We make sheet-metal catering cabinets with built-in refrigeration, and sell them from a catalogue to operators of cinemas, malls and leisure parks. These customers want an unattended soft-serve ice cream vending machine for the hours when a staffed counter does not pay.

1. The customer orders on a touchscreen, pays by banknote, card or phone, and takes a filled cup. Offer three sauces and three dry toppings.
2. We expect to sell 300 a year. Works cost should stay under EUR 7,000.
3. It must use our stock paper cup: 78 mm over the rim, 58 mm high, nesting at 9 mm. A portion is 150 mL of ice cream; a dressed cup weighs up to 0.3 kg.
4. At least 50 cups between refills. Mix comes in 5 litre bags, and two bags must go in at once.
5. Ten cups in a row without a pause for refreezing, each within 60 seconds of payment.
6. Children and wheelchair users must reach the cup, so the top of the opening may be at most 900 mm above the floor. No hand may reach moving machinery.
7. At most 1,100 mm wide, 1,000 mm deep, 2,200 mm high and 400 kg. Two people must be able to roll it across a hall.
8. Supply: 230 V single phase, 2,000 W at the peak.
9. Indoor halls up to 32 °C, with dust and popcorn in the air.
10. Daily filling and cleaning from the front. Whatever touches mix or dry toppings must come out, or rinse in place, without tools.
11. The words ICE CREAM must be readable at 30 m.
12. It must meet IEC 60335-2-75.
13. We have no budget for injection moulds. Two fitters build each machine, so long jobs inside the cabinet are unwelcome.

---

**One line of stations**

The cup must visit a dropper, an ice cream nozzle, three sauces and three toppings, then come down to a child's reach. A bought robot arm would do it, but would take a large share of the EUR 7,000. A turntable is cheap, but puts some stations at the back, where nobody can refill them from the front, and still needs a lift. I put every station on one straight line behind the door and move the cup: 560 mm sideways and 250 mm up and down. Screw, bearings and motor then take about 790 mm, which settles a cabinet 850 mm wide.

The moving column, lift and cup weigh about 3.5 kg, so 2 m/s² needs 7 N plus friction. A 1.2 N m stepper used at half torque on a 16 mm lead ball screw gives 2π × 0.9 × 0.6 / 0.016 = 212 N. A toothed belt would also carry this and cost less. I accept the screw because it lies between the two rails and never needs retensioning. The arm, its nut and a full cup weigh about 0.75 kg, or 7 N; the lift's Tr8 × 8 screw gives 60 N. There is no brake, and so steep a thread may let the arm sink when power is cut; if it does, the motor needs a brake.

Four scroll cams part the cups, turned together by one belt. If a sticky rim needs 10 N at the cams' 23 mm radius, that is 0.23 N m against the motor's 0.7. The cams are helical and number 1,200 a year, so they are printed in PA12. The magazine holds 60 cups and is open in front, so a whole sleeve is pressed in.

**Freezing without a mix pump**

A pump would control the air in the ice cream, but it costs money and is one more thing to strip each night. I stand the tank on the freezing cylinder and let mix fall through a short pipe. A loose feed tube lets air down its bore and mix through a 5 mm hole. Pulled out, it drains tank and cylinder through the nozzle into a waste container.

Two bags need 10 litres. The liner is about 318 × 238 mm inside, so 12 litres stand 160 mm deep in its 184 mm. The rim is 1,325 mm above the floor, with 250 mm between lid and front top rail for pouring.

Ten portions are 1.5 litres. A 96 mm bore 286 mm long is 2.07 litres, or about 1.8 with the beater inside: 12 portions. The 0.75 kW motor makes 5.1 N m at 1,400 rpm; through a 7.5:1 worm reducer, with losses, that is about 33 N m at 187 rpm. What firm ice cream really asks has to be tested, so the controller stops on motor current. The shaft is weakest at its drive flats. Counted as a 14 mm round, at the drive's 50 N m peak it sees 16 × 50,000 / (π × 14³) = 93 MPa; 304 stainless yields in shear at about 120. Fatigue at the flats' ends is still to be calculated.

A piston in the acetal head opens the spout. Its 30 mm stroke lifts it 5.5 mm clear of the port; I allow 100 N for seals and stiff product, and the actuator gives 400 N. The port's edge must be rounded by hand, or it will cut the lower O-ring.

The augers' motors (1 N m) and the peristaltic sauce pumps (0.3 N m) are bought, to be tried with the real toppings.

The condenser draws air through a filter in the left side, along a closed duct with a foam seal. Warm air leaves through slots in the rear cover and on the right, behind a panel standing 55 mm off the skin. The grille comes off to bare the fins.

**A door that carries the shop front**

Screen, payment units and hatch all hang on the door, so opening it bares every station. The hatch slides down. A flap would swing into the customer's hand or the cup. Panel and bracket weigh about 6 N and the drive is held to 24 N, 48 N at its peak. A pressure-sensitive edge and a light beam reverse it. A catch holds it shut, and its safety switch stops the carrier, cup dropper, augers and sauce pumps while it is open.

I estimate the door at 36 kg with its centre 430 mm from the hinge. Over 1,100 mm between outer hinges that pulls with 353 × 430 / 1,100 = 138 N on three lugs welded to the side skin. Whether the door's own 1.5 mm side wall bears this has to be worked out.

**What the shop makes**

Frame, skins and canopy are sawn tube and folded sheet, welded and powder coated. Tank, cylinder, head and hoppers are 304 or acetal. The canopy's front is rounded in two directions, which a brake cannot fold, so it is vacuum formed in ABS on a cheap tool. The letters are routed from 30 mm opal acrylic and lit from behind.

If one castor is off the floor, the two on the other diagonal carry nearly all of the 350 kg, or 1,717 N each. With the wheel trailing inward, the load hangs 80 mm from the base rail. On a pad 112 × 10 mm that gives 1,717 × 80 / 1,867 = 74 MPa. This is why the pads are so thick.

**Two fitters, several benches**

Freezer, carrier, dropper, electrical box and door are each finished on a bench. The freezer has its own frame and slides in from behind; its tongue passes 3 mm over the deck, then is shimmed and bolted. The carrier follows from the front, then beater, dispensers, box, canopy and door.

Most sensors and small motors end in keyed plugs on three distribution boxes. The door's harness loops at the hinge, and the lift's cables hang in a loop. Sauces run in 6.4 mm silicone hose.

For cleaning, a pin with a clip is pulled from the piston's drive and four hand knobs free the head; nozzle, piston, beater and seal follow. Each hopper has one thumb screw. Tank and cylinder are rinsed in place. Repairs to the electrical box or freezer need the machine rolled out and its rear cover off.

**Check against the brief**

- Ordering, payment, three sauces, three toppings: met.
- 300 a year without injection moulds: met.
- EUR 7,000: not costed; parts and hours must be priced. Gravity feed, the straight track and bought drives serve it.
- Stock cup and 0.3 kg: the load is met, with 7 N on a 60 N lift. The cup's cone, assumed at 73 to 56 mm for a 64 mm ring, must be measured.
- Refills: met for cups and mix, with 60 cups and 12 litres. The cups run out well before the mix. Over 50 cups a sauce bottle gives 24 mL each and a hopper about 18; the doses are still to be fixed.
- Ten cups in a row: the cylinder holds 12; firmness at the tenth is to be tested.
- 60 seconds: to be tested. Carrier, lift, dropper and hatch take about 16 seconds, leaving 44 for filling.
- Reach: met; the opening ends 775 mm above the floor, under the 900.
- Hands kept from machinery: to be tested. The hatch is interlocked as above, and a safety switch at the door stops the beater and the carrier. Neither cuts the piston's 400 N actuator; with the door open it must run only from a held button.
- Size and mass: met, at 982 × 905 × 1,940 mm and 350 kg, against 1,100 × 1,000 × 2,200 and 400.
- Rolling by two people: to be tested, on four 125 mm braked castors rated at 200 kg each.
- 2,000 W: to be measured. The condensing unit takes 650 W and the beater about 1,000 W, which leaves little for the rest. At 50 N m the beater would take about 1,500 W and pass the limit, so the inverter's current must be capped.
- 32 °C and dust: to be tested.
- Filling from the front: met. Cleaning from the front, without tools: missed for one piece. The pan that catches what passes the beater's seal lies behind the cylinder, where it is hard to reach. Before release it must become a long drawer that pulls out by hand at the front; its way past the cylinder has to be worked out, and may put cylinder and tank higher. The model doesn't have this drawer yet; it still has the pan behind the cylinder. The sauce nozzles also need a spanner, and must get hand nuts.
- Sign: met. At 1 in 250, 30 m asks for 120 mm; the letters are 140 mm.
- IEC 60335-2-75: to be tested.
- No long jobs inside the cabinet: to be timed on the first machine.

Other points stay open. The stop button is behind the door, so the public has none; whether it needs one must be settled. The waste container holds 14 litres, and 12 from the tank with 1.8 from the cylinder bring it almost to the brim, so a full machine should be drained in two goes. R404A suits the bought unit, but the EU has barred it from new equipment of this kind since 2020, so sale there is missed. It needs another unit and new valves; their refrigerant, its charge and, if it can burn, every switch that may spark near it have to be worked out. The model still has the R404A parts.

design.py (build123d, millimetres) builds the pieces and their assembly, and ends with product, the parts list, where each made piece names the folder of its shop programs. Its other words: bodies: what moves as one, the first standing still; joins: how the copies of a body hold; joints: a tree, each at 0 in the pose drawn; stops: copies that meet at the end of a range; loops: pins that close a linkage; couples: gears, screws, belts and cables; cables: drawn only; order: each copy with the way it comes from, and how far; show: about six seconds of the product at work; yearly: how many are made in a year; spec: the ratings, loads, sizes and flows of such a product; drives: what moves each axis; tools: tool points with their payload. Part 1 of 7:

FILE: design.py
"""Soft-serve ice cream vending kiosk, 982 x 905 x 1940 mm."""

import math

from build123d import *


def grid(us, vs):
    return [(u, v) for u in us for v in vs]


def around(centre, half):
    return (centre - half, centre + half)


def row(centre, pitch, count):
    return [centre + pitch * (k - (count - 1) / 2) for k in range(count)]


def shifted(origin, points):
    return [(origin[0] + u, origin[1] + v) for u, v in points]


def polar(radius, angle):
    return (radius * math.cos(math.radians(angle)), radius * math.sin(math.radians(angle)))


X, Y, Z = Vector(1, 0, 0), Vector(0, 1, 0), Vector(0, 0, 1)
SIDES = (-1, 1)
CUT = Mode.SUBTRACT
CLEAR = {3: 3.4, 4: 4.5, 5: 5.5, 6: 6.6, 8: 9}  # clearance holes, ISO 273 medium
PITCH = {3: 0.5, 4: 0.7, 5: 0.8, 6: 1, 8: 1.25, 12: 1.75}  # coarse threads, ISO 261
CLINCH = {4: (5.4, 7.9, 2), 5: (6.4, 8.7, 2), 6: (8.7, 11, 4)}  # self-clinching nuts: hole, body, height
THIN, SHEET, PLATE = 1.5, 2, 3  # the three gauges of sheet
SEAM = 2  # gap between two skins

# ---- Overall
WIDTH, DEPTH, HEIGHT = 982, 905, 1940
HALF = 425  # the cabinet's half width
INNER = HALF - THIN
FRONT, REAR = -358, 438  # the frame's faces
UNDER, FLOOR, ROOF = 115, 208, 1620
WAIST = FLOOR + THIN + 1  # the skins start here, above the plinth

# ---- Door
DOOR_FACE, DOOR_BACK, DOOR_TOP = -405, FRONT - SEAM, 1680
DOOR_IN = DOOR_FACE + THIN
DOOR_CORNER, DOOR_LIP = 25, 20  # the lip lands on the buffers, and passes beside the safety switch
DOOR_NOTCH = (-378, 1520)  # the top corner at the hinges passes under the canopy's skirt
DOOR_SILL = 34  # flange that carries the door's plinth
DOOR_SILL_SCREWS = [(x, DOOR_FACE + 22) for x in row(0, 320, 3)]

# ---- Canopy
CANOPY_HALF, CANOPY_LOW, CANOPY_TOP, CANOPY_CORNER = 470, 1525, 1795, 135
CANOPY_FRONT = -452
CANOPY_REAR = CANOPY_FRONT + DEPTH
HOOD_FRONT = DOOR_FACE + 4
CAP_ROUND, CAP_WALL, CAP_EDGE, CAP_DRAFT, CAP_GAP = 50, 3.3, 7, 3, 0.5
ARCH_HALF, ARCH_TOP, ARCH_LEAN, ARCH_CORNER, ARCH_FOOT = 320, 1608, 22, 34, 44  # the cap's opening over the screen
NOTCH_REAR, NOTCH_LOW, NOTCH_FOOT, NOTCH_MOUTH = -45, 1645, 20, 84
CREASE_Z, CREASE_END = 1656, 188
HOOD_RELIEF = (92, 8)  # lets the cap's lower wall swing past at the hinge side
CAP_BLOCK = 30
CAP_BLOCKS = [(s * x, z) for s in SIDES for x, z in ((362, 1590), (150, 1655))]
BEARER_YS, BEARER_FOOT, BEARER_HIGH = (-260, 210), 50, 30
CANOPY_SCREWS = [(x, y) for y in BEARER_YS for x in around(0, 330)]

# ---- Sign
SIGN_RAIL_T, SIGN_RAIL_W, SIGN_FRONT = 5, 56, HOOD_FRONT + 3
LETTER_T, STROKE, LETTER_GAP, WORD_GAP, LETTER_INSIDE = 30, 26, 10, 58, 4.5
LETTER_Z = CANOPY_TOP + SIGN_RAIL_T
LETTER_H = HEIGHT - LETTER_Z
LETTER_W = {"I": STROKE, "C": 94, "E": 87, "R": 84, "A": 96, "M": 92, " ": WORD_GAP - 2 * LETTER_GAP}
LETTER_FEET = {"I": [13], "C": [52], "E": [20, 66], "R": [13, 69], "A": [14, 82], "M": [12, 80]}  # their screws
SIGN = "ICE CREAM"
SIGN_W = sum(LETTER_W[c] + LETTER_GAP for c in SIGN) - LETTER_GAP
LETTER_XS = [sum(LETTER_W[c] + LETTER_GAP for c in SIGN[:k]) - SIGN_W / 2 for k in range(len(SIGN))]
LETTER_SCREWS = [(x + foot, SIGN_FRONT + LETTER_T / 2) for c, x in zip(SIGN, LETTER_XS) for foot in LETTER_FEET.get(c, [])]
SIGN_SCREWS = grid(row(0, 300, 3), (SIGN_FRONT + 6, SIGN_FRONT + SIGN_RAIL_W - 8))
SIGN_LEAD, ROOF_LEAD = (200, SIGN_FRONT + SIGN_RAIL_W + 14), (200, FRONT + 50)

# ---- Touch screen, 24 inch, portrait
SCREEN = (29, 1223)
GLASS_W, GLASS_H, GLASS_R, GLASS_FRONT = 396, 596, 28, DOOR_FACE - 14
LCD_W, LCD_H, LCD_UP = 341, 502, 27
MONITOR_W, MONITOR_H, MONITOR_BACK = 366, 560, DOOR_FACE + 36  # its case
SURROUND, SURROUND_T, SURROUND_ROUND, SURROUND_PLAY = 16, 16, 5, 0.5
VESA = grid(around(SCREEN[0], 100), around(SCREEN[1], 100))  # VESA 200 x 200, M6
SURROUND_XS = around(0, GLASS_W / 2 + SURROUND_PLAY + SURROUND / 2)
GLOW_W, GLOW_L, GLOW_DEEP = 8, 420, 4  # grooves for its LED strips
SURROUND_SCREWS = grid([SCREEN[0] + x for x in SURROUND_XS], around(SCREEN[1], 230))
GLOW_LEADS = [(SCREEN[0] + x, SCREEN[1] - GLOW_L / 2 + 10) for x in SURROUND_XS]

# ---- Hatch
HATCH = (-100, 686)
BEZEL_W, BEZEL_LOW, BEZEL_TOP, BEZEL_R, BEZEL_T, BEZEL_ROUND, BEZEL_LINE = 442, 548, 865, 45, 15, 8, 810
PORT_W, PORT_H, PORT_R, PORT_SLOPE = 350, 178, 16, 14
BEZEL_SCREWS = grid(around(HATCH[0], 150), (BEZEL_LOW + 18, BEZEL_TOP - 24))

# ---- Payment
PAY_X, ACCEPTOR_Z, TERMINAL_Z = 240, 774, 634
RECESS_W, RECESS_H, RECESS_R, RECESS_DEEP, RECESS_DRAFT, RECESS_RIM, RECESS_T = 178, 132, 26, 26, 8, 16, 2.5
ACCEPTOR_W, ACCEPTOR_H, ACCEPTOR_T = 150, 106, 16
ACCEPTOR_BODY = (104, 56, 80)  # wide, high, deep
ACCEPTOR_SCREWS = grid(around(PAY_X, 40), around(ACCEPTOR_Z, 38))
CASSETTE_H, CASSETTE_SET, CASSETTE_RAIL = 186, 6, (60, 72, 3)  # it hangs under the acceptor by a T rail: neck, head, and the height of each
TERMINAL_W, TERMINAL_H, TERMINAL_T = 104, 118, 18
KEYPAD = ((0, 11), 70, 68, 3)
TERMINAL_BODY = (60, 70, 14)
TERMINAL_SCREWS = grid(around(PAY_X, 40), around(TERMINAL_Z, 42))

# ---- Side skins and the raised side panel, which stands off the condenser's air outlet
SKIN_SEAMS = (40, 391)
COVER_TOP = CANOPY_LOW - 5
BAFFLE_X, BAFFLE_T = WIDTH - CANOPY_HALF, 32
BAFFLE_YS, BAFFLE_LOW, BAFFLE_TOP = (-44, 380), 130, 1415
BAFFLE_CORNERS, BAFFLE_SEAMS, BAFFLE_STILE = (62, 18), (690, 743), 335
BAFFLE_ARM_ZS, BAFFLE_ARM_H, BAFFLE_ARM_YS = (260, 655, 1270), 110, (64, 364)
BAFFLE_ARM_HOLES = grid((100, 330), [12])
BAFFLE_SCREWS = [(y, z + up) for z in BAFFLE_ARM_ZS for y, up in BAFFLE_ARM_HOLES]
VENT_L, VENT_W, VENT_PITCH = 90, 8, 16

# ---- Castors, 125 x 37 on a 100 x 85 plate
CASTOR_D, CASTOR_W, CASTOR_H, CASTOR_TRAIL, CASTOR_T = 125, 37, 155, 38, 3
CASTOR_PLATE, CASTOR_HOLES = (85, 100), grid(around(0, 30), around(0, 40))
CASTORS = grid(around(0, 342), (FRONT + 58, REAR - 86))
CASTOR_TURNS = (-100, 90, -90, 90)  # the way each wheel trails

# ---- Frame
BASE_TUBE, POST_TUBE, TOWER_TUBE, HEADER_TUBE, TUBE_WALL, TUBE_R, TUBE_VENT = (40, 40), (20, 40), (30, 30), (20, 20), 2, 3, 10
PAD, PAD_T = (120, 112), 10
BASE_Z = CASTOR_H + PAD_T + BASE_TUBE[1] / 2  # the base rails' middle
BASE_X, POST_IN = INNER - BASE_TUBE[0] / 2, INNER - POST_TUBE[0]
POST_XS, POST_TOP = around(0, INNER - POST_TUBE[0] / 2), ROOF - SHEET - POST_TUBE[1]
MIDDLE = (FRONT + REAR) / 2
CROSS_YS = (FRONT + 20, MIDDLE, REAR - 20)
REAR_POST = (30, 60)
FRONT_BAY, REAR_BAY = (FRONT + 40, MIDDLE - 20), (MIDDLE + 20, REAR - REAR_POST[1])  # between the posts
SHELF_Z, SHELF_FRONT, BULKHEAD_Y = 440, -316, -60
DECK_Z, DECK_YS, DECK_WINGS, DECK_LEG = 950, (-222, -42), (85, 134), (154, 356)
SHELF_UNDER, DECK_UNDER, UPPER_LEDGER = SHELF_Z - PLATE, DECK_Z - PLATE, 1400
COVER_SCREWS = grid(around(0, INNER - 15), row((FLOOR + POST_TOP) / 2, 400, 4))
PLINTH_FLANGE, PLINTH_TABS, PLINTH_SCREWS = 32, ((-334, -24), (24, 334)), (-300, -80, 80, 300)
SIDE_PLINTH_SCREWS = grid(around(0, BASE_X), [MIDDLE + y for y in PLINTH_SCREWS])
REAR_PLINTH_TAB, REAR_PLINTH_SCREWS = around(0, 380), grid(row(0, 320, 3), CROSS_YS[-1:])
DUCT_YS, DUCT_ZS, DUCT_DEEP = (64, 368), (234, 525), 35.5
DUCT_ACCESS = 12  # holes in its floor, for a driver on the plinth's screws
GRILLE_YS, GRILLE_ZS, FILTER_YS, FILTER_ZS, FILTER_T = (58, 374), (213, 544), (72, 360), (236, 515), 6  # over the condenser's air inlet
GRILLE_SCREWS = grid(around(sum(GRILLE_YS) / 2, 110), (GRILLE_ZS[0] + 12, GRILLE_ZS[1] - 10))
SMALL_GROMMET, LARGE_GROMMET = 16, 40  # their holes
INLET, INLET_HOLE, INLET_FLANGE, INLET_BRACKET = (210, 255), (32.5, 24.7), (37, 29), (110, 24, 80)  # IEC 60320 C20
HARNESS_XS, HARNESS_Y, HARNESS_Z = (102, -366), 130, ROOF - 27  # it runs forward under the roof, across behind the tank, and forward again
DECK_HOLE, STOP_BUTTON, STOP_HOLE, STOP_LEAD = (-372, -160), (376, -300), 22.3, (378, -200)
EARTH_STUDS = ((DECK_LEG[0], 900), (-270, VESA[0][1]), (INLET[0] - 42, INLET[1]))  # on the deck's leg, in the door and beside the inlet
COVER_STUD = (260, 860)
LEG_BACK = DECK_LEG[1] + POST_TUBE[1] / 2
BUFFER_D, BUFFER_H = 12, 6

# ---- Inside the door
HINGE, HINGE_ZS, LUG_T, TAPPED_LUG_T, LUG_EYE, DOOR_SWING = (-HALF - 9.5, FRONT - SEAM / 2), (340, 890, 1440), 8, 12, 8, 90  # heights: the seats of the pivots
DOUBLER_YS, DOUBLER_H, SHOULDER = (-21, -6), 70, 10
STILE_X, STILE_ZS, STILE_Y = 375, (230, 1510), DOOR_IN + POST_TUBE[1] / 2
DOOR_SPAN, DOOR_RAIL_ZS = STILE_X - POST_TUBE[0] / 2, (240, 890)
STAY_PIVOT, STAY_PIN, STAY_Z, STAY_W, STAY_SLOT, STAY_BLOCK = (-235, DOOR_FACE + DOOR_SILL), (-170, CROSS_YS[0]), DOOR_RAIL_ZS[0] - TAPPED_LUG_T / 2 - SHOULDER, 22, 8.6, 40
STAY_SHUT = Vector(STAY_PIN) - Vector(STAY_PIVOT)
STAY_OPEN = Vector(STAY_PIN) - Vector(HINGE) - (Vector(STAY_PIVOT) - Vector(HINGE)).rotate(Axis.Z, -DOOR_SWING)
STAY_WASHER = (8.4, 20, 1.4)  # a disc spring presses it on the stay
LOCK, LOCK_ZS, LOCK_SIZE, LOCK_BOLT, LOCK_THROW = (382, -330), (520, 1340), (38, 24, 90), 12, 12  # two slam latches: the middle of their backs, and their undersides
LOCK_SCREWS, LOCK_SEAT, LOCK_PLATE_T, KEEPER_T, KEEPER_DROP, DOOR_SWITCH_Z = grid(around(0, 13), [12]), 8, 8, 6, 2, 780
KEY_LOCK, KEY_THREAD, KEY_FLATS, BOWDEN_BEND = (110, 1450), 19, 16, 50  # it draws both latches by Bowden cables, which bend no tighter than this
DOG_ZS, DOG_RS, DOG_SWEEP = (300, 1050), (54, 66), 75  # hooks that swing in behind the hinge post
BOSS_W, BOSS_L, BOSS_T = 16, 50, 8  # tapped, and welded inside the skin so that no screw shows
DOOR_HUB, DECK_HUB, HUB_SIZE, HUB_SCREWS = (-330, SCREEN[1]), (-293, -85), (170, 44, 20), around(0, 100)  # distribution boxes
HUB_SOCKETS, PLUG_L = grid(row(0, 22, 7), around(0, 11)), 30  # M12 x 1

# ---- Hatch drive
HATCH_TRAVEL = 200
PANEL_HALF, PANEL_ZS, PANEL_T, PANEL_FRONT, PANEL_TAB = 190, (588, 785), 5, DOOR_IN + 4, 36
PANEL_SCREWS = [(x, 22) for x in around(0, 15)]  # above the tab's lower edge
GUIDE_W, GUIDE_T, GUIDE_GROOVE, GUIDE_BOSS, GUIDE_PLAY = 30, 14, 8, 19.5, 0.5
GUIDE_X, GUIDE_ZS = PANEL_HALF + GUIDE_PLAY - GUIDE_GROOVE, (381, PANEL_ZS[1] + BUFFER_H)
GUIDE_HOLES, GUIDE_MIDDLE = row(0, 170, 3), sum(GUIDE_ZS) / 2
HATCH_Y, HATCH_SCREW_L = -368, 230
HATCH_NUT_Z = PANEL_ZS[0] - PANEL_TAB  # underside of the nut's bracket
HATCH_MOTOR_Z = HATCH_NUT_Z - HATCH_TRAVEL - BUFFER_H - PLATE
HATCH_MAST, HATCH_SENSOR_ZS = -44, (HATCH_NUT_Z + 14 - HATCH_TRAVEL, HATCH_NUT_Z + 14)
CATCH_SIZE, CATCH_THROW, CATCH_SCREWS = (55, 22, 27), 10, (-49, -23)  # its bolt springs out under the nut's bracket
CATCH = (HATCH[0] + 38, DOOR_IN + GUIDE_T + PLATE, HATCH_NUT_Z - 5.5)
EDGE_L, EDGE_T, EDGE_ZS = 340, 3.5, (772, 790)  # the safety edge behind the port's upper rim

# ---- Pick-up chamber
CUP_Y = -275  # every station lies on this line
CHAMBER_HALF, CHAMBER_YS, CHAMBER_FLOOR, CHAMBER_TOP = PORT_W / 2 + 2, (DOOR_IN + 21, -217), 594, 806
CHAMBER_SLOT, CHAMBER_EYES = 40, ((-374, 765), (CUP_Y, 665))  # the anti-pinch beam and the cup beam
CHAMBER_LEG = 360
CHAMBER_SCREWS = grid((*around(HATCH[0], CHAMBER_HALF + 14), CHAMBER_LEG + 14), (-295, -240))
TRAY, TRAY_SIZE = (157, -270), (396, 98, 18)
DRAIN, DRAIN_D, DRAIN_WELL, DRAIN_HOLE = (170, TRAY[1]), 40, (36, 8), 25  # the tray's well sits in a pipe over the waste water
WASTE, WASTE_SIZE = (250, -208), (285, 285, 198)  # it takes all that the mix tank and the cylinder hold
TRAY_PINS = grid([TRAY[0] - TRAY_SIZE[0] / 2 - 3], around(TRAY[1], 30))
CUP_RIM, CUP_TOP, CUP_FOOT, CUP_H, CUP_BEAD, CUP_PITCH, CUPS = 78, 73, 56, 58, 3, 9, 60

# ---- Motors and guides, to their catalogues
NEMA17, NEMA17_PILOT, NEMA17_HOLES = 42.3, 22, grid(around(0, 15.5), around(0, 15.5))
NEMA23, NEMA23_PILOT, NEMA23_HOLES = 56.4, 38.1, grid(around(0, 23.57), around(0, 23.57))
LEAD, NUT_FLANGE, NUT_HOLES = 8, 3.5, [polar(8, 45 + 90 * k) for k in range(4)]  # Tr8 x 8
RAIL_PITCH, RAIL_SEAT, CARRIAGE_H, CARRIAGE_HOLES = 40, 5.5, 16, grid(around(0, 10), around(0, 12.5))  # size 15 miniature guide
BALL_LEAD, BALL_NUT_HOLES = 16, [polar(21, a) for a in (30, 150, 210, 330)]
SENSOR_L, SENSOR_HOLE, SENSOR_GAP, SHORT_NOSE = 40, 8.2, 1.5, 9  # M8 sensors; a nose is the part ahead of the outer nut

# ---- Stations along the cup's way
DROPPER_X, NOZZLE_X, SAUCE_XS, HOPPER_XS = -246, 0, row(116, 18, 3), row(246, 68, 3)

# ---- Carrier
X_RANGE, Z_RANGE = (DROPPER_X - HATCH[0], HOPPER_XS[-1] - HATCH[0]), (-210, 40)
SADDLE, SADDLE_T, CUP_OFFSET = (70, 124), 10, -20
SADDLE_X = HATCH[0] - CUP_OFFSET
TRACK_Y, TRACK_HALF, TRACK_BASE, RIDGE_Y, RIDGE_W, RIDGE_H = -135, 66, 6, 46, 16, 36
TRACK_XS = (SADDLE_X + X_RANGE[0] - SADDLE[0] / 2 - BUFFER_H, SADDLE_X + X_RANGE[1] + SADDLE[0] / 2 + BUFFER_H)
TRACK_X, TRACK_L = sum(TRACK_XS) / 2, TRACK_XS[1] - TRACK_XS[0]
TRACK_SCREWS, RIDGE_SCREWS = grid(row(0, 190, 4), around(0, 60)), grid(around(0, RIDGE_Y), (9, 26))
X_RAIL_HOLES = row(0, RAIL_PITCH, 16)
BALL_UP, END_HALF, END_H, FIXED_T, FIXED_LIP, FLOATING_T, END_STOP = 30, 54, 68, 20, 4, 12, (42, 57)
BALL_Z, BALL_X, BALL_L = SHELF_Z + BALL_UP, TRACK_XS[0] - FIXED_LIP, TRACK_L + FIXED_LIP + 2  # the screw's shoulder and thread
BELL, SPACER, COUPLING_SCREWS = 58, (12.1, 16, 8), grid([0], (5, 25))
X_MOTOR = TRACK_XS[0] - FIXED_T - BELL
SADDLE_Z = SHELF_Z + RIDGE_H + CARRIAGE_H
BLOCK_X, BLOCK_L, BLOCK_HALF, BLOCK_SCREWS = -9, 28, 27, grid([11], around(0, 20))
COLUMN_T, COLUMN_ZS, COLUMN_SCREWS = 12, (SADDLE_Z + SADDLE_T - 2, 918), grid(around(0, 26), [0])
COLUMN_FACE = TRACK_Y - COLUMN_T / 2
RING_Z, RING_D, RING_W, ARM_T, ARM_NECK, ARM_BACK = 860, 64, 12, 5, 32, 50
LIFT_X, LIFT_Y, LIFT_T, LIFT_SCREWS = 13, -180, 10, around(0, 22)  # its screw, from the saddle's middle
LIFT_ZS = (RING_Z - ARM_BACK + Z_RANGE[0] - BUFFER_H - LIFT_T, RING_Z + Z_RANGE[1] + BUFFER_H)  # undersides of its two plates
LIFT_SCREW_L = LIFT_ZS[1] + LIFT_T - LIFT_ZS[0]
Z_CARRIAGE, Z_RAIL, Z_RAIL_HOLES, Z_HOME = RING_Z - 27, 746, row(0, RAIL_PITCH, 8), 885
ARM_FACE = COLUMN_FACE - CARRIAGE_H
X_NOSE, Z_NOSE = FIXED_T + BUFFER_H - SENSOR_GAP, COLUMN_T + CARRIAGE_H - SENSOR_GAP
CUP_EYE = (2, RING_Z + 8)  # a sensor looks over the arm at the cup

# ---- Cup dropper, its heights from the deck
CAM_R, CAM_ANGLES, CAM_CORE, CAM_D, CAM_H, CAM_BLADE, CAM_FLAG = 60, (45, 135, 225, 315), 41, 46.4, 22, 16, 17
CAM_LEDGE, CAM_LEAD_IN = (200, 325), 2  # the ledge holds the second rim so far above the tip of the wedge
CAM_SCREW = (-95, 15)  # angle from the cup, and height
CAMS = [polar(CAM_R, a) for a in CAM_ANGLES]
DROPPER_HALF, DROPPER_GAP, DROPPER_MOTOR = 80, 50, (0, 73.7)
BELT_TAKE_UP = 3  # the motor slides so far to tighten the 420 belt
DROPPER_TOP = PLATE + DROPPER_GAP
DROPPER_POSTS, DROPPER_SCREWS = grid(around(0, 70), (-65, 75)), grid(around(0, 60), (114, 148))
DROPPER_SENSOR = polar(CAM_R + CAM_FLAG, CAM_ANGLES[2])
GEAR_MOTOR_HOLES = [(x, y + 7) for x, y in (polar(15.5, a) for a in (90, 210, 330))]
PULLEY_D, PULLEY_H, PULLEY_Z, BELT_W = 18.6, 18, 33.7, 6  # GT2, 30 teeth
MAGAZINE_D, MAGAZINE_WALL, MAGAZINE_L, SOCKET_D, SOCKET_H, SOCKET_LIP = 90, 3, 480, 108, 30, 5
MAGAZINE_OPEN = (18, 50)  # its front is cut away so far from the axis and from this height up: a sleeve is pressed in, and the lips keep its rims
SOCKET_SCREWS = [polar(49.5, a) for a in (30, 150, 270)]

# ---- Freezer frame and refrigeration
TOWER_XS, TOWER_YS, TOWER_T, TONGUE_HALF = (-385, 90), (-40, 410), 5, 80
SHIM, SHIM_T, TONGUE_BOLTS = 24, 3, grid(around(NOZZLE_X, 66), [-185])  # the tongue clears the deck, and is shimmed and bolted to it
TOWER_FOOT, TOWER_UNDER = FLOOR + PLATE, DECK_Z + SHIM_T
TOWER_TOP = TOWER_UNDER + TOWER_T
TOWER_LEGS = grid((TOWER_XS[0] + 15, TOWER_XS[1] - 15), (TOWER_YS[0] + 15, TOWER_YS[1] - 15))
TOWER_SCREWS = grid((-270, 0), (TOWER_YS[0] + 18, TOWER_YS[1] - 19))
UNIT, UNIT_L, UNIT_W, UNIT_H, UNIT_HOLES = (-160, 185), 450, 380, 310, grid(around(0, 195), around(0, 175))
FINS_SET, FINS_HALF, FINS_LOW, FINS_RIM = 8, 150, 20, 10  # the condenser's face on the unit, and the frame round its fins
DUCT_SEAL_T, DUCT_SEAL_LAP = 15, 6  # a foam seal on that frame meets the duct, so that the fan draws only outside air
FAN, SUCTION_PORT, LIQUID_PORT = (-125, 165), (-177, 140), (177, 80)
SUCTION_D, LIQUID_D, SUCTION_X, LIQUID_X, LIQUID_RISER, VALVE_YS = 10, 6, 108, 124, 240, (190, 120, 60)
VALVE_CUP, CAPILLARY_PORT, SUCTION_TEE, LAGGING = 7, 21, 990, 5
VALVE_HALF, VALVE_TAP, VALVE_SCREWS, VALVE_BRACKET = 9, 6, grid([0], around(0, 12)), (41, 40)  # the solenoid valve is screwed to a bracket: its reach and width
SOLENOID_L, SOLENOID_Y = VALVE_YS[0] - VALVE_YS[1], sum(VALVE_YS[:2]) / 2

# ---- Freezing cylinder, beater and head
BARREL_Z, BARREL_D, BARREL_BORE, BARREL_YS = 1032, 100, 96, (-240, 20)
BARREL_L, REGISTER, HONING = BARREL_YS[1] - BARREL_YS[0], 3, 0.2  # the barrel runs on into its rear cover, and the head's spigot into the barrel
JACKET_D, STRIP, STRIP_LEAD, STRIP_TURNS, SLEEVE_D = 114.3, (4.8, 2), 20, 10, 146
STRIP_R = (BARREL_D + STRIP[0]) / 2 + 0.1
UNION_D, UNION_BORE, UNION_XS, UNION_YS = 12, 10.1, (55, 80), (-216, UNIT[1] + SUCTION_PORT[0])
FLANGE_T, FLANGE_HALF, MAST_HALF, FLANGE_SCREWS, BREAK_L, BREAK_T = 10, 64, 20, around(NOZZLE_X, 40), 24, 10  # it stands between thermal breaks
FLANGE_Y = BARREL_YS[0] + FLANGE_T / 2
END_DEEP, END_WALL, END_L, END_BORE, END_PROBE, END_DRAIN = 26, 12, 100, 96.4, 42, 70  # the cylinder's rear cover
MIX_INLET, FEED_D, FEED_BORE, FEED_SEAT, FEED_PLUG, FEED_HOLE = 15, 18, 14, 50, 20, 5  # the mix falls from the tank; the feed tube's hole sets the overrun
FEED = (NOZZLE_X, BARREL_YS[1] + MIX_INLET)
REAR_PAN, REAR_PAN_SIZE = (NOZZLE_X, 92), (150, 42, 20)
DRIVE_Y, DRIVE_T, DRIVE_HALF, REDUCER_PILOT, REDUCER_HOLES = BARREL_YS[1] + END_L - 4, 8, 75, 70, [polar(42.5, 45 + 90 * k) for k in range(4)]
REDUCER_W, WORM_UP, WORM_RATIO, MOTOR_X = 92, 50, 7.5, -100
MOTOR_HOLES = [polar(50, 45 + 90 * k) for k in range(4)]  # IEC 80 B14
WORM = (MOTOR_X, DRIVE_Y + DRIVE_T + REDUCER_W / 2, BARREL_Z + WORM_UP)
SHAFT_D, SHAFT_FLATS, SHAFT_DRIVE, SHAFT_NOSE = 20, 14, 40, (12, 12)
BEATER_FLOAT, SEAL_SQUEEZE = 1, 2  # the beater floats between the reducer's wheel and the head; its bell seal pushes it toward the head
SHAFT_YS = (BARREL_YS[0] - SHAFT_NOSE[1] + BEATER_FLOAT, DRIVE_Y + DRIVE_T + SHAFT_DRIVE)
SPIDER_T, SPIDER_PITCH, BLADE_T, BLADE_W, BLADE_BEAD, BLADE_R, BLADE_SWING = 5, 63, 4, 18.5, 7, 39.5, 15  # a blade hinges on its bead, edge first, so that the drag turns it into the wall
BLADE_REACH = math.hypot(BLADE_W, BLADE_T / 2)
BLADE_RAKE = math.degrees(math.acos(((BARREL_BORE / 2 - 0.05) ** 2 - BLADE_R ** 2 - BLADE_REACH ** 2) / (2 * BLADE_R * BLADE_REACH)) + math.asin(BLADE_T / 2 / BLADE_REACH))
BLADE_YS = (BARREL_YS[0] + REGISTER + BEATER_FLOAT, BARREL_YS[1] + END_DEEP - 0.5)
SPIDER_YS = row(-105, SPIDER_PITCH, 5)  # one at each half turn of the helix; they carry the blades
HELIX_R, HELIX_D, HELIX_LEAD, HELIX_OVER = 32, 6, 2 * SPIDER_PITCH, 9  # it runs so many degrees past each end spider
HELIX_TURNS = 2 + 2 * HELIX_OVER / 360
HEAD, HEAD_T, HEAD_STUDS, HEAD_RING, PORT_D, PORT_DOWN = 130, 60, grid(around(0, 50), around(0, 50)), (104, 4), 14, 41.5  # the port's floor lies under the barrel's, which drains through it
HEAD_DOWN = 72  # from the barrel's axis to the head's underside
HEAD_LOW = BARREL_Z - HEAD_DOWN
NOZZLE_THREAD, NOZZLE_TOP, NOZZLE_DEEP, NOZZLE_L, NOZZLE_BORE, STAR_T = 30, 9, 12, 6, 23, 2.8  # M30 x 1.5; the star lies right under the shut piston
PISTON_D, PISTON_L, PISTON_PIN, PISTON_RINGS, DRAW_STROKE = 24, 157, 147, (6, 68), 30
PISTON_CLEAR = 1  # the push rod reaches its end switch before the piston reaches the star
PISTON_Z = HEAD_LOW + NOZZLE_DEEP + PISTON_CLEAR
PUSH_ROD_L = 165
PUSH_ROD_Z = PISTON_Z + PISTON_PIN + PUSH_ROD_L
DRAW_PIN = (30, PISTON_D + 1.5)  # its length, and its cross hole

# ---- Mix tank, 12 litres
TANK, TANK_Z, TANK_TOP, TANK_LINER, TANK_FOAM, TANK_R, SKIN_T = (-70, -70), BARREL_Z + FLANGE_HALF + BREAK_T, 1325, (320, 240), 30, 25, 1
TANK_CASE = (TANK_LINER[0] + 2 * TANK_FOAM, TANK_LINER[1] + 2 * TANK_FOAM)
TANK_FLOOR, LID_TOP = TANK_Z + PLATE + TANK_FOAM, TANK_TOP + THIN + SKIN_T
TANK_LEG, TANK_LEG_W, MIX_PROBE, PROBE_HEAD, HANDLE = (-272, 4), 80, (-120, 0), 14, (120, 30)
TANK_SCREWS = grid(TANK_LEG[:1], around(TANK_LEG[1], 28)) + grid(around(NOZZLE_X, 50), [DRIVE_Y + DRIVE_T / 2])
COIL_D, COIL_ZS = 8, row(TANK_FLOOR + 48, 35, 3)  # two turns round the liner
COIL_IN, COIL_OUT = (TANK[0] + (TANK_LINER[0] + COIL_D) / 2, 30, TANK_Z - 10), (SUCTION_X, -20, SUCTION_TEE + 20)

# ---- Toppings and sauces
AUGER_Z, AUGER_D, AUGER_ROOT, AUGER_LEAD, AUGER_FLIGHT, AUGER_BORE, AUGER_FLIGHTS = 1000, 27.6, 14, 16, 4, 28, (18, 181)
HOPPER_W, HOPPER_YS, HOPPER_TOP, HOPPER_FOOT, HOPPER_SCREW = 60, (-245, -90), 1140, 28, 19
HOPPER_BOSS = (12, 6)
HOPPER_L = HOPPER_YS[1] - HOPPER_YS[0]
SPOUT_D, SPOUT_L, SPOUT_END, SPOUT_HOLE = 35, 50, 6, 22
DOG_TONGUE, DOG_FLANK, DOG_HUB, DOG_L, DOG_Y = 6, 2.9, 11, 14, -61  # its pointed tongue finds one of two flared slots
AUGER_COLLAR, SLOT_DEEP, SLOT_FLARE, AUGER_PIN = 17, DOG_L - 0.5, 4, (10, 1.5)  # the pin stands so far out of the spout, and takes a clip there
RACK_XS, RACK_YS, RACK_TOP, RACK_SCREWS = (140, 402), (-60, 115), 1225, grid((150, 212, 280, 385), [-73])
AUGER_MOTOR_HOLES = grid(around(0, 15), (-13, 35))
PUMPS, PUMP_SCREWS = grid(row(271, 64, 3), [1182]), [(-24, -22), (24, 22)]
BOTTLES, BOTTLE_D, BOTTLE_H = grid(row(271, 86, 3), [66]), 76, 330
HOSE_BORE, HOSE_D = 6.4, 9.6  # silicone pump tubing, size 17
RACK_HUB = (271, 1128)
LAMP, LAMP_SCREWS = (NOZZLE_X, -212), around(0, 70)

# ---- Electrical box, its parts at (x, z) from the middle of its lower edge
BOX, BOX_HALF, BOX_DEEP, BOX_H = (265, 240), 125, 136, 616
BOX_SCREWS, LID_SCREWS = grid(around(0, 75), (88, 118)), [(x, z) for z in (14, BOX_H - 14) for x in around(0, 100)]
DECK_NUTS = shifted(BOX, BOX_SCREWS) + shifted((DROPPER_X, CUP_Y), DROPPER_SCREWS) + RACK_SCREWS
BOX_FAN, BOX_FAN_SIZE, BOX_FAN_T, BOX_FAN_HOLES = (0, 88), 80, 25, grid(around(0, 35.75), around(0, 35.75))  # under the upper end
BOX_ENTRIES = ((85, 60), (85, 500))  # power and signal, in the left wall
DIN_Z, DIN_SCREWS = 80, around(0, 110)
DIN_PARTS = {"Terminals": (-89, 32), "Fuses": (-64, 18), "Contactor": (-32.5, 45), "Freezer controller": (25, 70), "Safety relay": (71, 22), "Hatch safety relay": (93, 22)}
BREAKER, BREAKER_SIZE, BREAKER_HOLES = (-38, 425), (54, 130, 80), grid([0], around(0, 40))  # on the outside of the front wall, in reach from the door
SUPPLY_24, SUPPLY_24_HOLES = (-60, 250), grid(around(0, 25), around(0, 75))
SUPPLY_12, SUPPLY_12_HOLES = (68, 230), grid([0], around(0, 39))  # on the right wall
INVERTER, INVERTER_SCREWS = (45, 230), grid([0], around(0, 76))
DRIVERS, DRIVER_SCREWS = grid(row(83, 26, 3), [420]), grid([0], around(0, 55))
COMPUTER, COMPUTER_SCREWS = (0, 533), grid(around(0, 92), [0])
BOARD, BOARD_SIZE, BOARD_T, BOARD_UP, BOARD_HOLES = (-38, 425), (160, 110), 1.6, 8, grid(around(0, 75), around(0, 50))
BOARD_PLUGS = {"supply": (-58, 46), "relays": (-70, -12), "drivers": (71, 0), "rack": (-46, -46), "deck": (-4, -46), "door": (32, -46), "computer": (54, -46)}


# ======================================================================== Features


def seat(at, way):
    """A place whose z axis points along way."""
    return Plane(at, x_dir=Y if abs(Vector(way).X) > 0.9 else X, z_dir=way).location


def upright(at, way):
    """A place whose z axis points along a level way, and whose y axis points up."""
    return Plane(at, x_dir=Z.cross(way), z_dir=way).location


def across(axis, at):
    """The sketch plane square to an axis: (y, z) across X, (x, z) across Y, (x, y) across Z."""
    return {"X": Plane.YZ.offset(at), "Y": Plane.XZ.offset(-at), "Z": Plane.XY.offset(at)}[axis]


def outline(corners):
    """A sketch through corners (u, v) or (u, v, radius)."""
    points, turns = [Vector(c[0], c[1]) for c in corners], []
    for k, corner in enumerate(corners):
        here = points[k]
        back, on = (points[k - 1] - here).normalized(), (points[(k + 1) % len(points)] - here).normalized()
        radius, half = (corner[2] if len(corner) > 2 else 0), math.radians(back.get_angle(on)) / 2
        reach = radius / math.tan(half)
        turns.append((here + back * reach, here + (back + on).normalized() * (radius / math.sin(half) - radius), here + on * reach) if radius else (here,))
    with BuildSketch() as sketch:
        with BuildLine():
            for last, turn in zip(turns[-1:] + turns, turns):
                if (turn[0] - last[-1]).length > 1e-6:
                    Line(last[-1], turn[0])
                if len(turn) == 3:
                    ThreePointArc(*turn)
        make_face()
    return sketch.sketch


def panel(u0, u1, v0, v1, radius=0):
    return outline([(u0, v0, radius), (u1, v0, radius), (u1, v1, radius), (u0, v1, radius)])


def window(centre, width, height, radius=0):
    return panel(*around(centre[0], width / 2), *around(centre[1], height / 2), radius)


def slots(centres, length, width):
    with BuildSketch() as sketch:
        with Locations(*centres):
            SlotOverall(length, width)
    return sketch.sketch


def prism(axis, sketch, start, end, mode=Mode.ADD):
    """Extrudes a sketch along an axis."""
    extrude(across(axis, start) * sketch, amount=end - start, dir={"X": X, "Y": Y, "Z": Z}[axis], mode=mode)


def rounds(axis, centres, d, start, end, mode=Mode.ADD):
    with BuildSketch() as sketch:
        with Locations(*centres):
            Circle(d / 2)
    prism(axis, sketch.sketch, start, end, mode)


def holes(axis, centres, d, start, end):
    rounds(axis, centres, d, start, end, CUT)


def hexagon(flats, start, end, mode=Mode.ADD):
    prism("Z", outline([polar(flats / math.sqrt(3), 60 * k) for k in range(6)]), start, end, mode)


def block(xs, ys, zs, mode=Mode.ADD):
    prism("Z", panel(*xs, *ys), *zs, mode)


def turned(profile, mode=Mode.ADD):
    """Revolves a half section of (radius, z) about Z."""
    revolve(Plane.XZ * outline(profile), Axis.Z, mode=mode)


def bent(path, t):
    """The section of folded sheet. The metal lies left of the path; bends have an inside radius of t, or a corner's third number."""
    points = [Vector(p[0], p[1]) for p in path]
    ways = [(b - a).normalized() for a, b in zip(points, points[1:])]
    near, far = [], []
    for k, point in enumerate(points):
        before, after = ways[max(k - 1, 0)], ways[min(k, len(ways) - 1)]
        normal = Z.cross(before + after).normalized()
        other = point + normal * (t / normal.dot(Z.cross(after)))
        inside, turn = (path[k][2] if len(path[k]) > 2 else t), before.cross(after).Z
        radii = (0, 0) if abs(turn) < 1e-9 else (inside + t, inside) if turn > 0 else (inside, inside + t)
        near.append((point.X, point.Y, radii[0]))
        far.append((other.X, other.Y, radii[1]))
    return outline(near + far[::-1])


def fold(axis, path, t, start, end):
    prism(axis, bent(path, t), start, end)


def taper(axis, first, start, second, end, mode=Mode.ADD):
    loft([across(axis, start) * first, across(axis, end) * second], ruled=True, mode=mode)


def disc(d, start, end, mode=Mode.ADD):
    rounds("Z", [(0, 0)], d, start, end, mode)


def ring(bore, d, length):
    with BuildPart() as part:
        disc(d, 0, length)
        disc(bore, 0, length, CUT)
    return part.part


def tube(size, length, vents=None):
    """Box section along Z, with holes in one wall that vent it for welding."""
    with BuildPart() as part:
        prism("Z", window((0, 0), *size, TUBE_R), 0, length)
        prism("Z", window((0, 0), size[0] - 2 * TUBE_WALL, size[1] - 2 * TUBE_WALL, TUBE_R - TUBE_WALL), 0, length, CUT)
        holes("Y", grid([0], vents or [length / 2]), TUBE_VENT, -size[1] / 2, 0)
    return part.part


def pan(width, depth, height, t):
    """Sheet folded up on four sides."""
    w, d, corner = width / 2, depth / 2, 2 * t + 1
    fold("Y", [(-w, height), (-w, 0), (w, 0), (w, height)], t, corner - d, d - corner)
    fold("X", [(-d, height), (-d, 0), (d, 0), (d, height)], t, corner - w, w - corner)


def pipe(points, d, wall, radius):
    with BuildPart() as part:
        with BuildLine() as path:
            FilletPolyline(*points, radius=radius)
        with BuildSketch(Plane(path.line @ 0, z_dir=path.line % 0)):
            Circle(d / 2)
            if wall:
                Circle(d / 2 - wall, mode=CUT)
        sweep(path=path.line)
    return part.part


def wound(section, radius, lead, turns):
    """A section, in a plane through Z, swept along a right-hand helix about Z."""
    with BuildPart() as part:
        with BuildLine() as path:
            Helix(lead, lead * turns, radius)
        sweep(Plane(path.line @ 0, x_dir=X, z_dir=-Y) * section, path=path.line, is_frenet=True)
    return part.part


def copies(piece, places):
    return [place * piece for place in places]


def facing(way, at, points):
    """Places on a plane, at points of its sketch, with their z axes along way."""
    axis = "X" if way.X else "Y" if way.Y else "Z"
    return [seat(across(axis, at).from_local_coords(point), way) for point in points]


# ======================================================================== Canopy and sign


def hood_section(inset, low):
    half, top, corner = CANOPY_HALF - inset, CANOPY_TOP - inset, CANOPY_CORNER - inset
    return outline([(half, low), (half, top, corner), (-half, top, corner), (-half, low)])


def make_rear_hood():  # welded to the front hood under the notch, and ground flush
    corner = CANOPY_CORNER - THIN
    with BuildPart() as hood:
        fold("Y", [(CANOPY_HALF, CANOPY_LOW), (CANOPY_HALF, CANOPY_TOP, corner), (-CANOPY_HALF, CANOPY_TOP, corner), (-CANOPY_HALF, CANOPY_LOW)], THIN, NOTCH_REAR, CANOPY_REAR)
        prism("X", slots([((NOTCH_REAR + 6 + CREASE_END) / 2, CREASE_Z)], CREASE_END - NOTCH_REAR - 6, SEAM), -CANOPY_HALF, CANOPY_HALF, CUT)
    return hood.part


def make_front_hood():
    notch = [(NOTCH_REAR, NOTCH_LOW), (NOTCH_REAR, CANOPY_TOP), (NOTCH_REAR - NOTCH_MOUTH, CANOPY_TOP), (NOTCH_REAR - NOTCH_FOOT, NOTCH_LOW, 8)]
    with BuildPart() as room:
        prism("Y", hood_section(THIN, CANOPY_LOW), HOOD_FRONT, NOTCH_REAR)
        prism("X", outline(notch), -CANOPY_HALF, CANOPY_HALF, CUT)
    with BuildPart() as hood:
        add(Solid.thicken(Shell([face for face in room.faces() if face.bounding_box().min.Y < HOOD_FRONT + 1 < face.center().Y and face.center().Z > CANOPY_LOW + 1]), THIN))
        block((-CANOPY_HALF, -HALF), (HOOD_FRONT, HOOD_FRONT + HOOD_RELIEF[0]), (CANOPY_LOW, CANOPY_LOW + HOOD_RELIEF[1]), CUT)
        holes("Z", SIGN_SCREWS, CLEAR[3], CANOPY_TOP - THIN, CANOPY_TOP)
        holes("Z", [SIGN_LEAD], SMALL_GROMMET, CANOPY_TOP - THIN, CANOPY_TOP)
    return hood.part


def make_canopy_end():
    with BuildPart() as end:
        prism("Y", hood_section(THIN, CANOPY_LOW), CANOPY_REAR - THIN, CANOPY_REAR)
    return end.part


def make_notch_wall():
    with BuildPart() as wall:
        prism("Y", hood_section(THIN, NOTCH_LOW - 6), NOTCH_REAR, NOTCH_REAR + THIN)
    return wall.part


def make_notch_slope():
    lean = math.atan2(NOTCH_MOUTH - NOTCH_FOOT, CANOPY_TOP - NOTCH_LOW)
    low, half, corner = NOTCH_LOW - 1, CANOPY_HALF - THIN, CANOPY_CORNER - THIN
    foot = NOTCH_REAR - NOTCH_FOOT + math.tan(lean)
    long, rise = (CANOPY_TOP - THIN - low) / math.cos(lean), corner / math.cos(lean)
    with BuildPart() as slope:
        fold("X", [(NOTCH_REAR, low), (foot, low), (foot - long * math.sin(lean), low + long * math.cos(lean))], THIN, -half, half)
        with BuildSketch(Plane((0, foot, low), x_dir=X, z_dir=(0, -math.cos(lean), -math.sin(lean)))):  # its shoulders follow the hood
            for side in SIDES:
                add(panel(*sorted((side * (half - corner), side * CANOPY_HALF)), long - rise, long + 1))
                with Locations((side * (half - corner), long - rise)):
                    Ellipse(corner, rise, mode=CUT)
        extrude(amount=2 * THIN, both=True, mode=CUT)
    return slope.part


def make_canopy_bearer():
    half = CANOPY_HALF - THIN
    with BuildPart() as bearer:
        fold("X", [(-BEARER_FOOT / 2, 0), (BEARER_FOOT / 2, 0), (BEARER_FOOT / 2, BEARER_HIGH)], PLATE, -half, half)
        holes("Z", [(x, 0) for x, y in CANOPY_SCREWS if y == BEARER_YS[0]], CLINCH[6][0], 0, PLATE)
    return bearer.part


def cap_arch(inset):
    """All that lies above the cap's lower edge."""
    far, low, top = CANOPY_HALF + 20, CANOPY_LOW + inset, ARCH_TOP + inset
    side = ARCH_HALF + inset * math.tan(math.atan2(ARCH_TOP - CANOPY_LOW, ARCH_LEAN) / 2)
    half = [(side, top, ARCH_CORNER + inset), (side + ARCH_LEAN, low, ARCH_FOOT - inset), (far, low), (far, CANOPY_TOP + 20)]
    return outline(half + [(-c[0], *c[1:]) for c in half[::-1]])


def cap_body(inset, beyond=-CAP_GAP):
    """The cap as a solid, inset from its outer skin; its forming tool runs on beyond the rim."""
    front, draft = CANOPY_FRONT + inset, math.tan(math.radians(CAP_DRAFT))
    with BuildPart() as body:
        prism("Y", hood_section(inset, CANOPY_LOW - 2 * CAP_ROUND), front, DOOR_FACE + CAP_ROUND)
        fillet([e for e in body.faces().sort_by(Axis.Y)[0].edges() if e.center().Z > CANOPY_LOW], CAP_ROUND - inset)
        taper("Y", cap_arch(inset + (DOOR_FACE - front + 1) * draft), front - 1, cap_arch(inset - beyond * draft), DOOR_FACE + beyond, Mode.INTERSECT)
        fillet([e for e in body.edges() if e.bounding_box().max.Z < ARCH_TOP + 10 and e.bounding_box().min.Y < DOOR_FACE - 1 and abs((e % 0.5).Y) < 0.9 and e.bounding_box().min.Y < front + 1], CAP_EDGE - inset)
    return body.part


def make_canopy_cap():
    with BuildPart() as cap:
        add(cap_body(0))
        add(cap_body(CAP_WALL), mode=CUT)
    return cap.part


def make_cap_block():
    with BuildPart() as stub:
        rounds("Z", [(0, 0)], CAP_BLOCK, 0, DOOR_FACE - CANOPY_FRONT - CAP_WALL)
        holes("Z", [(0, 0)], 5, 0, 18)
    return stub.part


def letter_outline(name):
    w, h, s, r, i = LETTER_W[name], LETTER_H, STROKE, 10, LETTER_INSIDE
    mid = around(h / 2, s / 2)
    return outline({
        "I": [(0, 0, 8), (w, 0, 8), (w, h, r), (0, h, r)],
        "C": [(0, 0, 46), (w, 0, 36), (w, 50, 12), (w - s, 50, 12), (w - s, s, 11), (s, s, 22), (s, h - s, 22), (w - s, h - s, 11), (w - s, h - 50, 12), (w, h - 50, 12), (w, h, 36), (0, h, 46)],
        "E": [(0, 0, r), (w, 0, r), (w, s, r), (s, s, i), (s, mid[0], i), (w - 5, mid[0], r), (w - 5, mid[1], r), (s, mid[1], i), (s, h - s, i), (w, h - s, r), (w, h, r), (0, h, r)],
        "R": [(0, 0, 8), (s, 0, 8), (s, 54, i), (50, 54, 8), (56, 0, 8), (w, 0, 8), (76, 66, r), (w, 76, 12), (w, h, 34), (0, h, r)],
        "A": [(0, 0, 7), (s, 0, 7), (32, 28, i), (w - 32, 28, i), (w - s, 0, 7), (w, 0, 7), (w / 2 + 15, h, r), (w / 2 - 15, h, r)],
        "M": [(0, 0, 7), (23, 0, 7), (23, 62, i), (32.5, 62, i), (36, 0, 7), (w - 36, 0, 7), (w - 32.5, 62, i), (w - 23, 62, i), (w - 23, 0, 7), (w, 0, 7), (w, h, r), (w - 31, h, r), (w / 2 + 5, 84, i), (w / 2 - 5, 84, i), (31, h, r), (0, h, r)],
    }[name])


def letter(name):
    eyes = {"R": [(STROKE, 80, LETTER_INSIDE), (58, 80, 12), (58, 114, 12), (STROKE, 114, LETTER_INSIDE)], "A": [(36, 54, LETTER_INSIDE), (60, 54, LETTER_INSIDE), (48, 112, LETTER_INSIDE)]}
    with BuildPart() as part:
        prism("Y", letter_outline(name), 0, LETTER_T)
        if name in eyes:
            prism("Y", outline(eyes[name]), 0, LETTER_T, CUT)
        holes("Z", [(x, LETTER_T / 2) for x in LETTER_FEET[name]], 4, 0, 14)
    return part.part


def make_letter_i():
    return letter("I")


def make_letter_c():
    return letter("C")


def make_letter_e():
    return letter("E")


def make_letter_r():
    return letter("R")


def make_letter_a():
    return letter("A")


def make_letter_m():
    return letter("M")


def make_sign_rail():
    half = [(SIGN_W / 2, SIGN_FRONT, 4), (SIGN_W / 2, SIGN_FRONT + LETTER_T, 4), (SIGN_W / 2 - 60, SIGN_FRONT + SIGN_RAIL_W, 10)]
    with BuildPart() as rail:
        prism("Z", outline(half + [(-x, y, r) for x, y, r in half[::-1]]), 0, SIGN_RAIL_T)
        holes("Z", SIGN_SCREWS, 3, 0, SIGN_RAIL_T)
        with Locations(*[seat((x, y, 0), -Z) for x, y in LETTER_SCREWS]):
            CounterSinkHole(CLEAR[4] / 2, 4.5, counter_sink_angle=90)
    return rail.part


# ======================================================================== Skins


def door_section():
    corner = DOOR_CORNER - THIN
    return [(DOOR_LIP - HALF, DOOR_BACK), (-HALF, DOOR_BACK), (-HALF, DOOR_FACE, corner), (HALF, DOOR_FACE, corner), (HALF, DOOR_BACK), (HALF - DOOR_LIP, DOOR_BACK)]

def make_door_skin():
    flat, through = HALF - DOOR_CORNER - 6, (DOOR_FACE, DOOR_IN)
    with BuildPart() as door:
        fold("Z", door_section(), THIN, WAIST, DOOR_TOP)
        block(around(0, flat + SEAM), through, (WAIST, WAIST + 3 * THIN), CUT)  # bend relief
        fold("X", [(DOOR_FACE, WAIST + 20), (DOOR_FACE, WAIST), (DOOR_FACE + DOOR_SILL, WAIST)], THIN, -flat, flat)
        block((-HALF, DOOR_NOTCH[0]), (DOOR_FACE, DOOR_BACK), (DOOR_NOTCH[1], DOOR_TOP), CUT)
        prism("Y", window(SCREEN, MONITOR_W + 4, MONITOR_H + 4, 8), *through, CUT)
        prism("Y", window(HATCH, PORT_W + 2, PORT_H + 2, PORT_R + 1), *through, CUT)
        prism("Y", window((PAY_X, ACCEPTOR_Z), RECESS_W, RECESS_H, RECESS_R), *through, CUT)
        prism("Y", window((PAY_X, TERMINAL_Z), TERMINAL_BODY[0] + 2, TERMINAL_BODY[1] + 2, 4), *through, CUT)
        holes("Y", SURROUND_SCREWS + BEZEL_SCREWS + TERMINAL_SCREWS, CLEAR[4], *through)
        holes("Y", CAP_BLOCKS + GLOW_LEADS, CLEAR[5], *through)
        holes("Z", DOOR_SILL_SCREWS, CLINCH[5][0], WAIST, WAIST + THIN)
        holes("Z", [STAY_PIVOT], 16, WAIST, WAIST + THIN)  # the stay's screw comes up through this notch
    return door.part


def make_door_plinth():
    flat, corner = HALF - DOOR_CORNER - 6, DOOR_CORNER - SHEET
    with BuildPart() as plinth:
        fold("Z", [(-HALF, DOOR_BACK), (-HALF, DOOR_FACE, corner), (HALF, DOOR_FACE, corner), (HALF, DOOR_BACK)], SHEET, UNDER, WAIST)
        block(around(0, flat + SEAM), (DOOR_FACE, DOOR_FACE + SHEET), (WAIST - 3 * SHEET, WAIST), CUT)  # bend relief
        fold("X", [(DOOR_FACE + DOOR_SILL, WAIST), (DOOR_FACE, WAIST), (DOOR_FACE, WAIST - 20)], SHEET, -flat, flat)
        holes("Z", DOOR_SILL_SCREWS, CLEAR[5], WAIST - SHEET, WAIST)
        holes("Z", [STAY_PIVOT], 16, WAIST - SHEET, WAIST)
    return plinth.part


def side_skin(front, rear, vents=(), screws=()):
    with BuildPart() as skin:
        prism("X", panel(front, rear, WAIST, ROOF, 1), 0, THIN)
        if vents:
            prism("X", slots(vents, VENT_L, VENT_W), 0, THIN, CUT)
        if screws:
            holes("X", screws, CLEAR[6], 0, THIN)
    return skin.part


def make_front_side_skin():
    return side_skin(FRONT, SKIN_SEAMS[0] - SEAM / 2)


def make_left_rear_skin():  # the condenser's air inlet and the hole of the key lock
    with BuildPart() as skin:
        add(side_skin(SKIN_SEAMS[0] + SEAM / 2, SKIN_SEAMS[1] - SEAM / 2))
        prism("X", panel(*FILTER_YS, *FILTER_ZS, 5), 0, THIN, CUT)
        holes("X", GRILLE_SCREWS, CLINCH[5][0], 0, THIN)
        with BuildPart(mode=CUT):
            rounds("X", [KEY_LOCK], KEY_THREAD + 0.3, 0, THIN)
            prism("X", window(KEY_LOCK, KEY_FLATS + 0.3, 2 * KEY_THREAD), 0, THIN, Mode.INTERSECT)
    return skin.part


def make_grille():  # it comes off with its filter, and bares the condenser's fins
    with BuildPart() as grille:
        prism("X", panel(*GRILLE_YS, *GRILLE_ZS, 6), -THIN, 0)
        prism("X", slots(grid(row(sum(FILTER_YS) / 2, VENT_L + 4, 3), row(sum(FILTER_ZS) / 2, VENT_PITCH, 17)), VENT_L, VENT_W), -THIN, 0, CUT)
        holes("X", GRILLE_SCREWS, CLEAR[5], -THIN, 0)
    return grille.part


def make_right_rear_skin():  # its air outlet lies behind the raised panel
    return side_skin(SKIN_SEAMS[0] + SEAM / 2, SKIN_SEAMS[1] - SEAM / 2, grid(row(215, VENT_L + 8, 3), row(510, VENT_PITCH, 16)), BAFFLE_SCREWS)


def make_screen_surround():
    inside = (GLASS_W + 2 * SURROUND_PLAY, GLASS_H + 2 * SURROUND_PLAY, GLASS_R + SURROUND_PLAY)
    with BuildPart() as surround:
        prism("Y", window((0, 0), inside[0] + 2 * SURROUND, inside[1] + 2 * SURROUND, inside[2] + SURROUND), -SURROUND_T, 0)
        fillet(surround.faces().sort_by(Axis.Y)[0].edges(), SURROUND_ROUND)
        prism("Y", window((0, 0), *inside), -SURROUND_T, 0, CUT)
        holes("Y", [(x - SCREEN[0], z - SCREEN[1]) for x, z in SURROUND_SCREWS], 4, -12, 0)
        for x in SURROUND_XS:
            prism("Y", window((x, 0), GLOW_W, GLOW_L, GLOW_W / 2), -GLOW_DEEP, 0, CUT)
    return surround.part


def make_hatch_bezel():
    low, top = BEZEL_LOW - HATCH[1], BEZEL_TOP - HATCH[1]
    with BuildPart() as bezel:
        prism("Y", panel(-BEZEL_W / 2, BEZEL_W / 2, low, top, BEZEL_R), -BEZEL_T, 0)
        fillet(bezel.faces().sort_by(Axis.Y)[0].edges(), BEZEL_ROUND)
        prism("Y", window((0, 0), PORT_W, PORT_H, PORT_R), -BEZEL_T, 0, CUT)
        chamfer(bezel.faces().sort_by(Axis.Y)[0].inner_wires()[0].edges(), PORT_SLOPE)
        block(around(0, BEZEL_W / 2), (-BEZEL_T, 1.5 - BEZEL_T), around(BEZEL_LINE - HATCH[1], 1.5), CUT)  # the line under its brow
        holes("Y", [(x - HATCH[0], z - HATCH[1]) for x, z in BEZEL_SCREWS], 4, -12, 0)
    return bezel.part


def recess_body(inset):
    """The room of the payment recess, grown by inset; its mouth lies on y = 0."""
    w, h, r = RECESS_W + 2 * inset, RECESS_H + 2 * inset, RECESS_R + inset
    lean = (RECESS_DEEP + inset) * math.tan(math.radians(RECESS_DRAFT))
    with BuildPart() as body:
        taper("Y", window((0, 0), w, h, r), 0, window((0, 0), w - 2 * lean, h - 2 * lean, r - lean), RECESS_DEEP + inset)
        fillet(body.faces().sort_by(Axis.Y)[-1].edges(), 3 + inset)
    return body.part


def make_payment_recess():
    with BuildPart() as recess:
        prism("Y", window((0, 0), RECESS_W + 2 * RECESS_RIM, RECESS_H + 2 * RECESS_RIM), 0, RECESS_T)
        add(recess_body(RECESS_T))
        add(recess_body(0), mode=CUT)
        prism("Y", window((0, 0), ACCEPTOR_BODY[0] + 2, ACCEPTOR_BODY[1] + 2, 4), RECESS_DEEP, RECESS_DEEP + RECESS_T, CUT)
        holes("Y", [(x - PAY_X, z - ACCEPTOR_Z) for x, z in ACCEPTOR_SCREWS], CLEAR[4], RECESS_DEEP, RECESS_DEEP + RECESS_T)
    return recess.part


def make_baffle_rim():
    front, rear = BAFFLE_YS
    path = [(rear, BAFFLE_LOW), (rear, BAFFLE_TOP, BAFFLE_CORNERS[1] - THIN), (front, BAFFLE_TOP, BAFFLE_CORNERS[0] - THIN), (front, BAFFLE_SEAMS[0] + SEAM / 2)]
    with BuildPart() as rim:
        fold("X", path, THIN, -BAFFLE_T, -THIN)
    return rim.part


def make_baffle_lower_rim():
    with BuildPart() as rim:
        fold("X", [(BAFFLE_YS[0], BAFFLE_SEAMS[0] - SEAM / 2), (BAFFLE_YS[0], BAFFLE_LOW), (BAFFLE_YS[1] - THIN, BAFFLE_LOW)], THIN, -BAFFLE_T, -THIN)
    return rim.part


def make_baffle_upper_face():
    (front, rear), low = BAFFLE_YS, BAFFLE_SEAMS[1] + SEAM / 2
    with BuildPart() as face:
        prism("X", outline([(front, low), (rear, low), (rear, BAFFLE_TOP, BAFFLE_CORNERS[1]), (front, BAFFLE_TOP, BAFFLE_CORNERS[0])]), -THIN, 0)
    return face.part


def make_baffle_waist():
    (front, rear), low, top, stile = BAFFLE_YS, BAFFLE_SEAMS[0] + SEAM / 2, BAFFLE_SEAMS[1] - SEAM / 2, BAFFLE_STILE + SEAM / 2
    with BuildPart() as waist:
        prism("X", outline([(front, low), (stile, low, 2), (stile, BAFFLE_LOW), (rear, BAFFLE_LOW, 2), (rear, top), (front, top)]), -THIN, 0)
    return waist.part


def make_baffle_lower_face():
    with BuildPart() as face:
        prism("X", panel(BAFFLE_YS[0], BAFFLE_STILE - SEAM / 2, BAFFLE_LOW, BAFFLE_SEAMS[0] - SEAM / 2, 2), -THIN, 0)
    return face.part


def make_baffle_arm():
    out = BAFFLE_X - THIN - HALF
    with BuildPart() as arm:
        fold("Y", [(PLATE, 0), (PLATE, 30), (out, 30), (out, BAFFLE_ARM_H)], PLATE, *BAFFLE_ARM_YS)
        holes("X", BAFFLE_ARM_HOLES, CLINCH[6][0], 0, PLATE)
    return arm.part


# ======================================================================== Cabinet: the plinths, and the frame behind the skins


def make_castor_pad():
    with BuildPart() as pad:
        prism("Z", window((0, 0), *PAD, 6), 0, PAD_T)
        holes("Z", CASTOR_HOLES, 8, 0, PAD_T)
    return pad.part


def make_side_rail():  # its vents take the nuts of the plinth's screws
    return tube(BASE_TUBE, REAR - FRONT, [MIDDLE - FRONT + y for y in PLINTH_SCREWS])


def make_cross_rail():
    length = 2 * BASE_X - BASE_TUBE[0]
    return tube(BASE_TUBE, length, [length / 2 + x for x, y in REAR_PLINTH_SCREWS])


def make_floor():
    with BuildPart() as floor:
        prism("Z", panel(-INNER, INNER, FRONT, REAR, 2), -PLATE, 0)
        for x, (start, end) in grid(around(0, INNER), PLINTH_TABS):  # room for the plinths' bends
            block(around(x, 2), (MIDDLE + start - 1, MIDDLE + end + 1), (-PLATE, 0), CUT)
        block((REAR_PLINTH_TAB[0] - 1, REAR_PLINTH_TAB[1] + 1), around(REAR, 2), (-PLATE, 0), CUT)
        holes("Z", SIDE_PLINTH_SCREWS + REAR_PLINTH_SCREWS, CLINCH[5][0], -PLATE, 0)
        holes("Z", TOWER_SCREWS, CLINCH[6][0], -PLATE, 0)
    return floor.part


def make_post():
    return tube(POST_TUBE, POST_TOP - FLOOR)
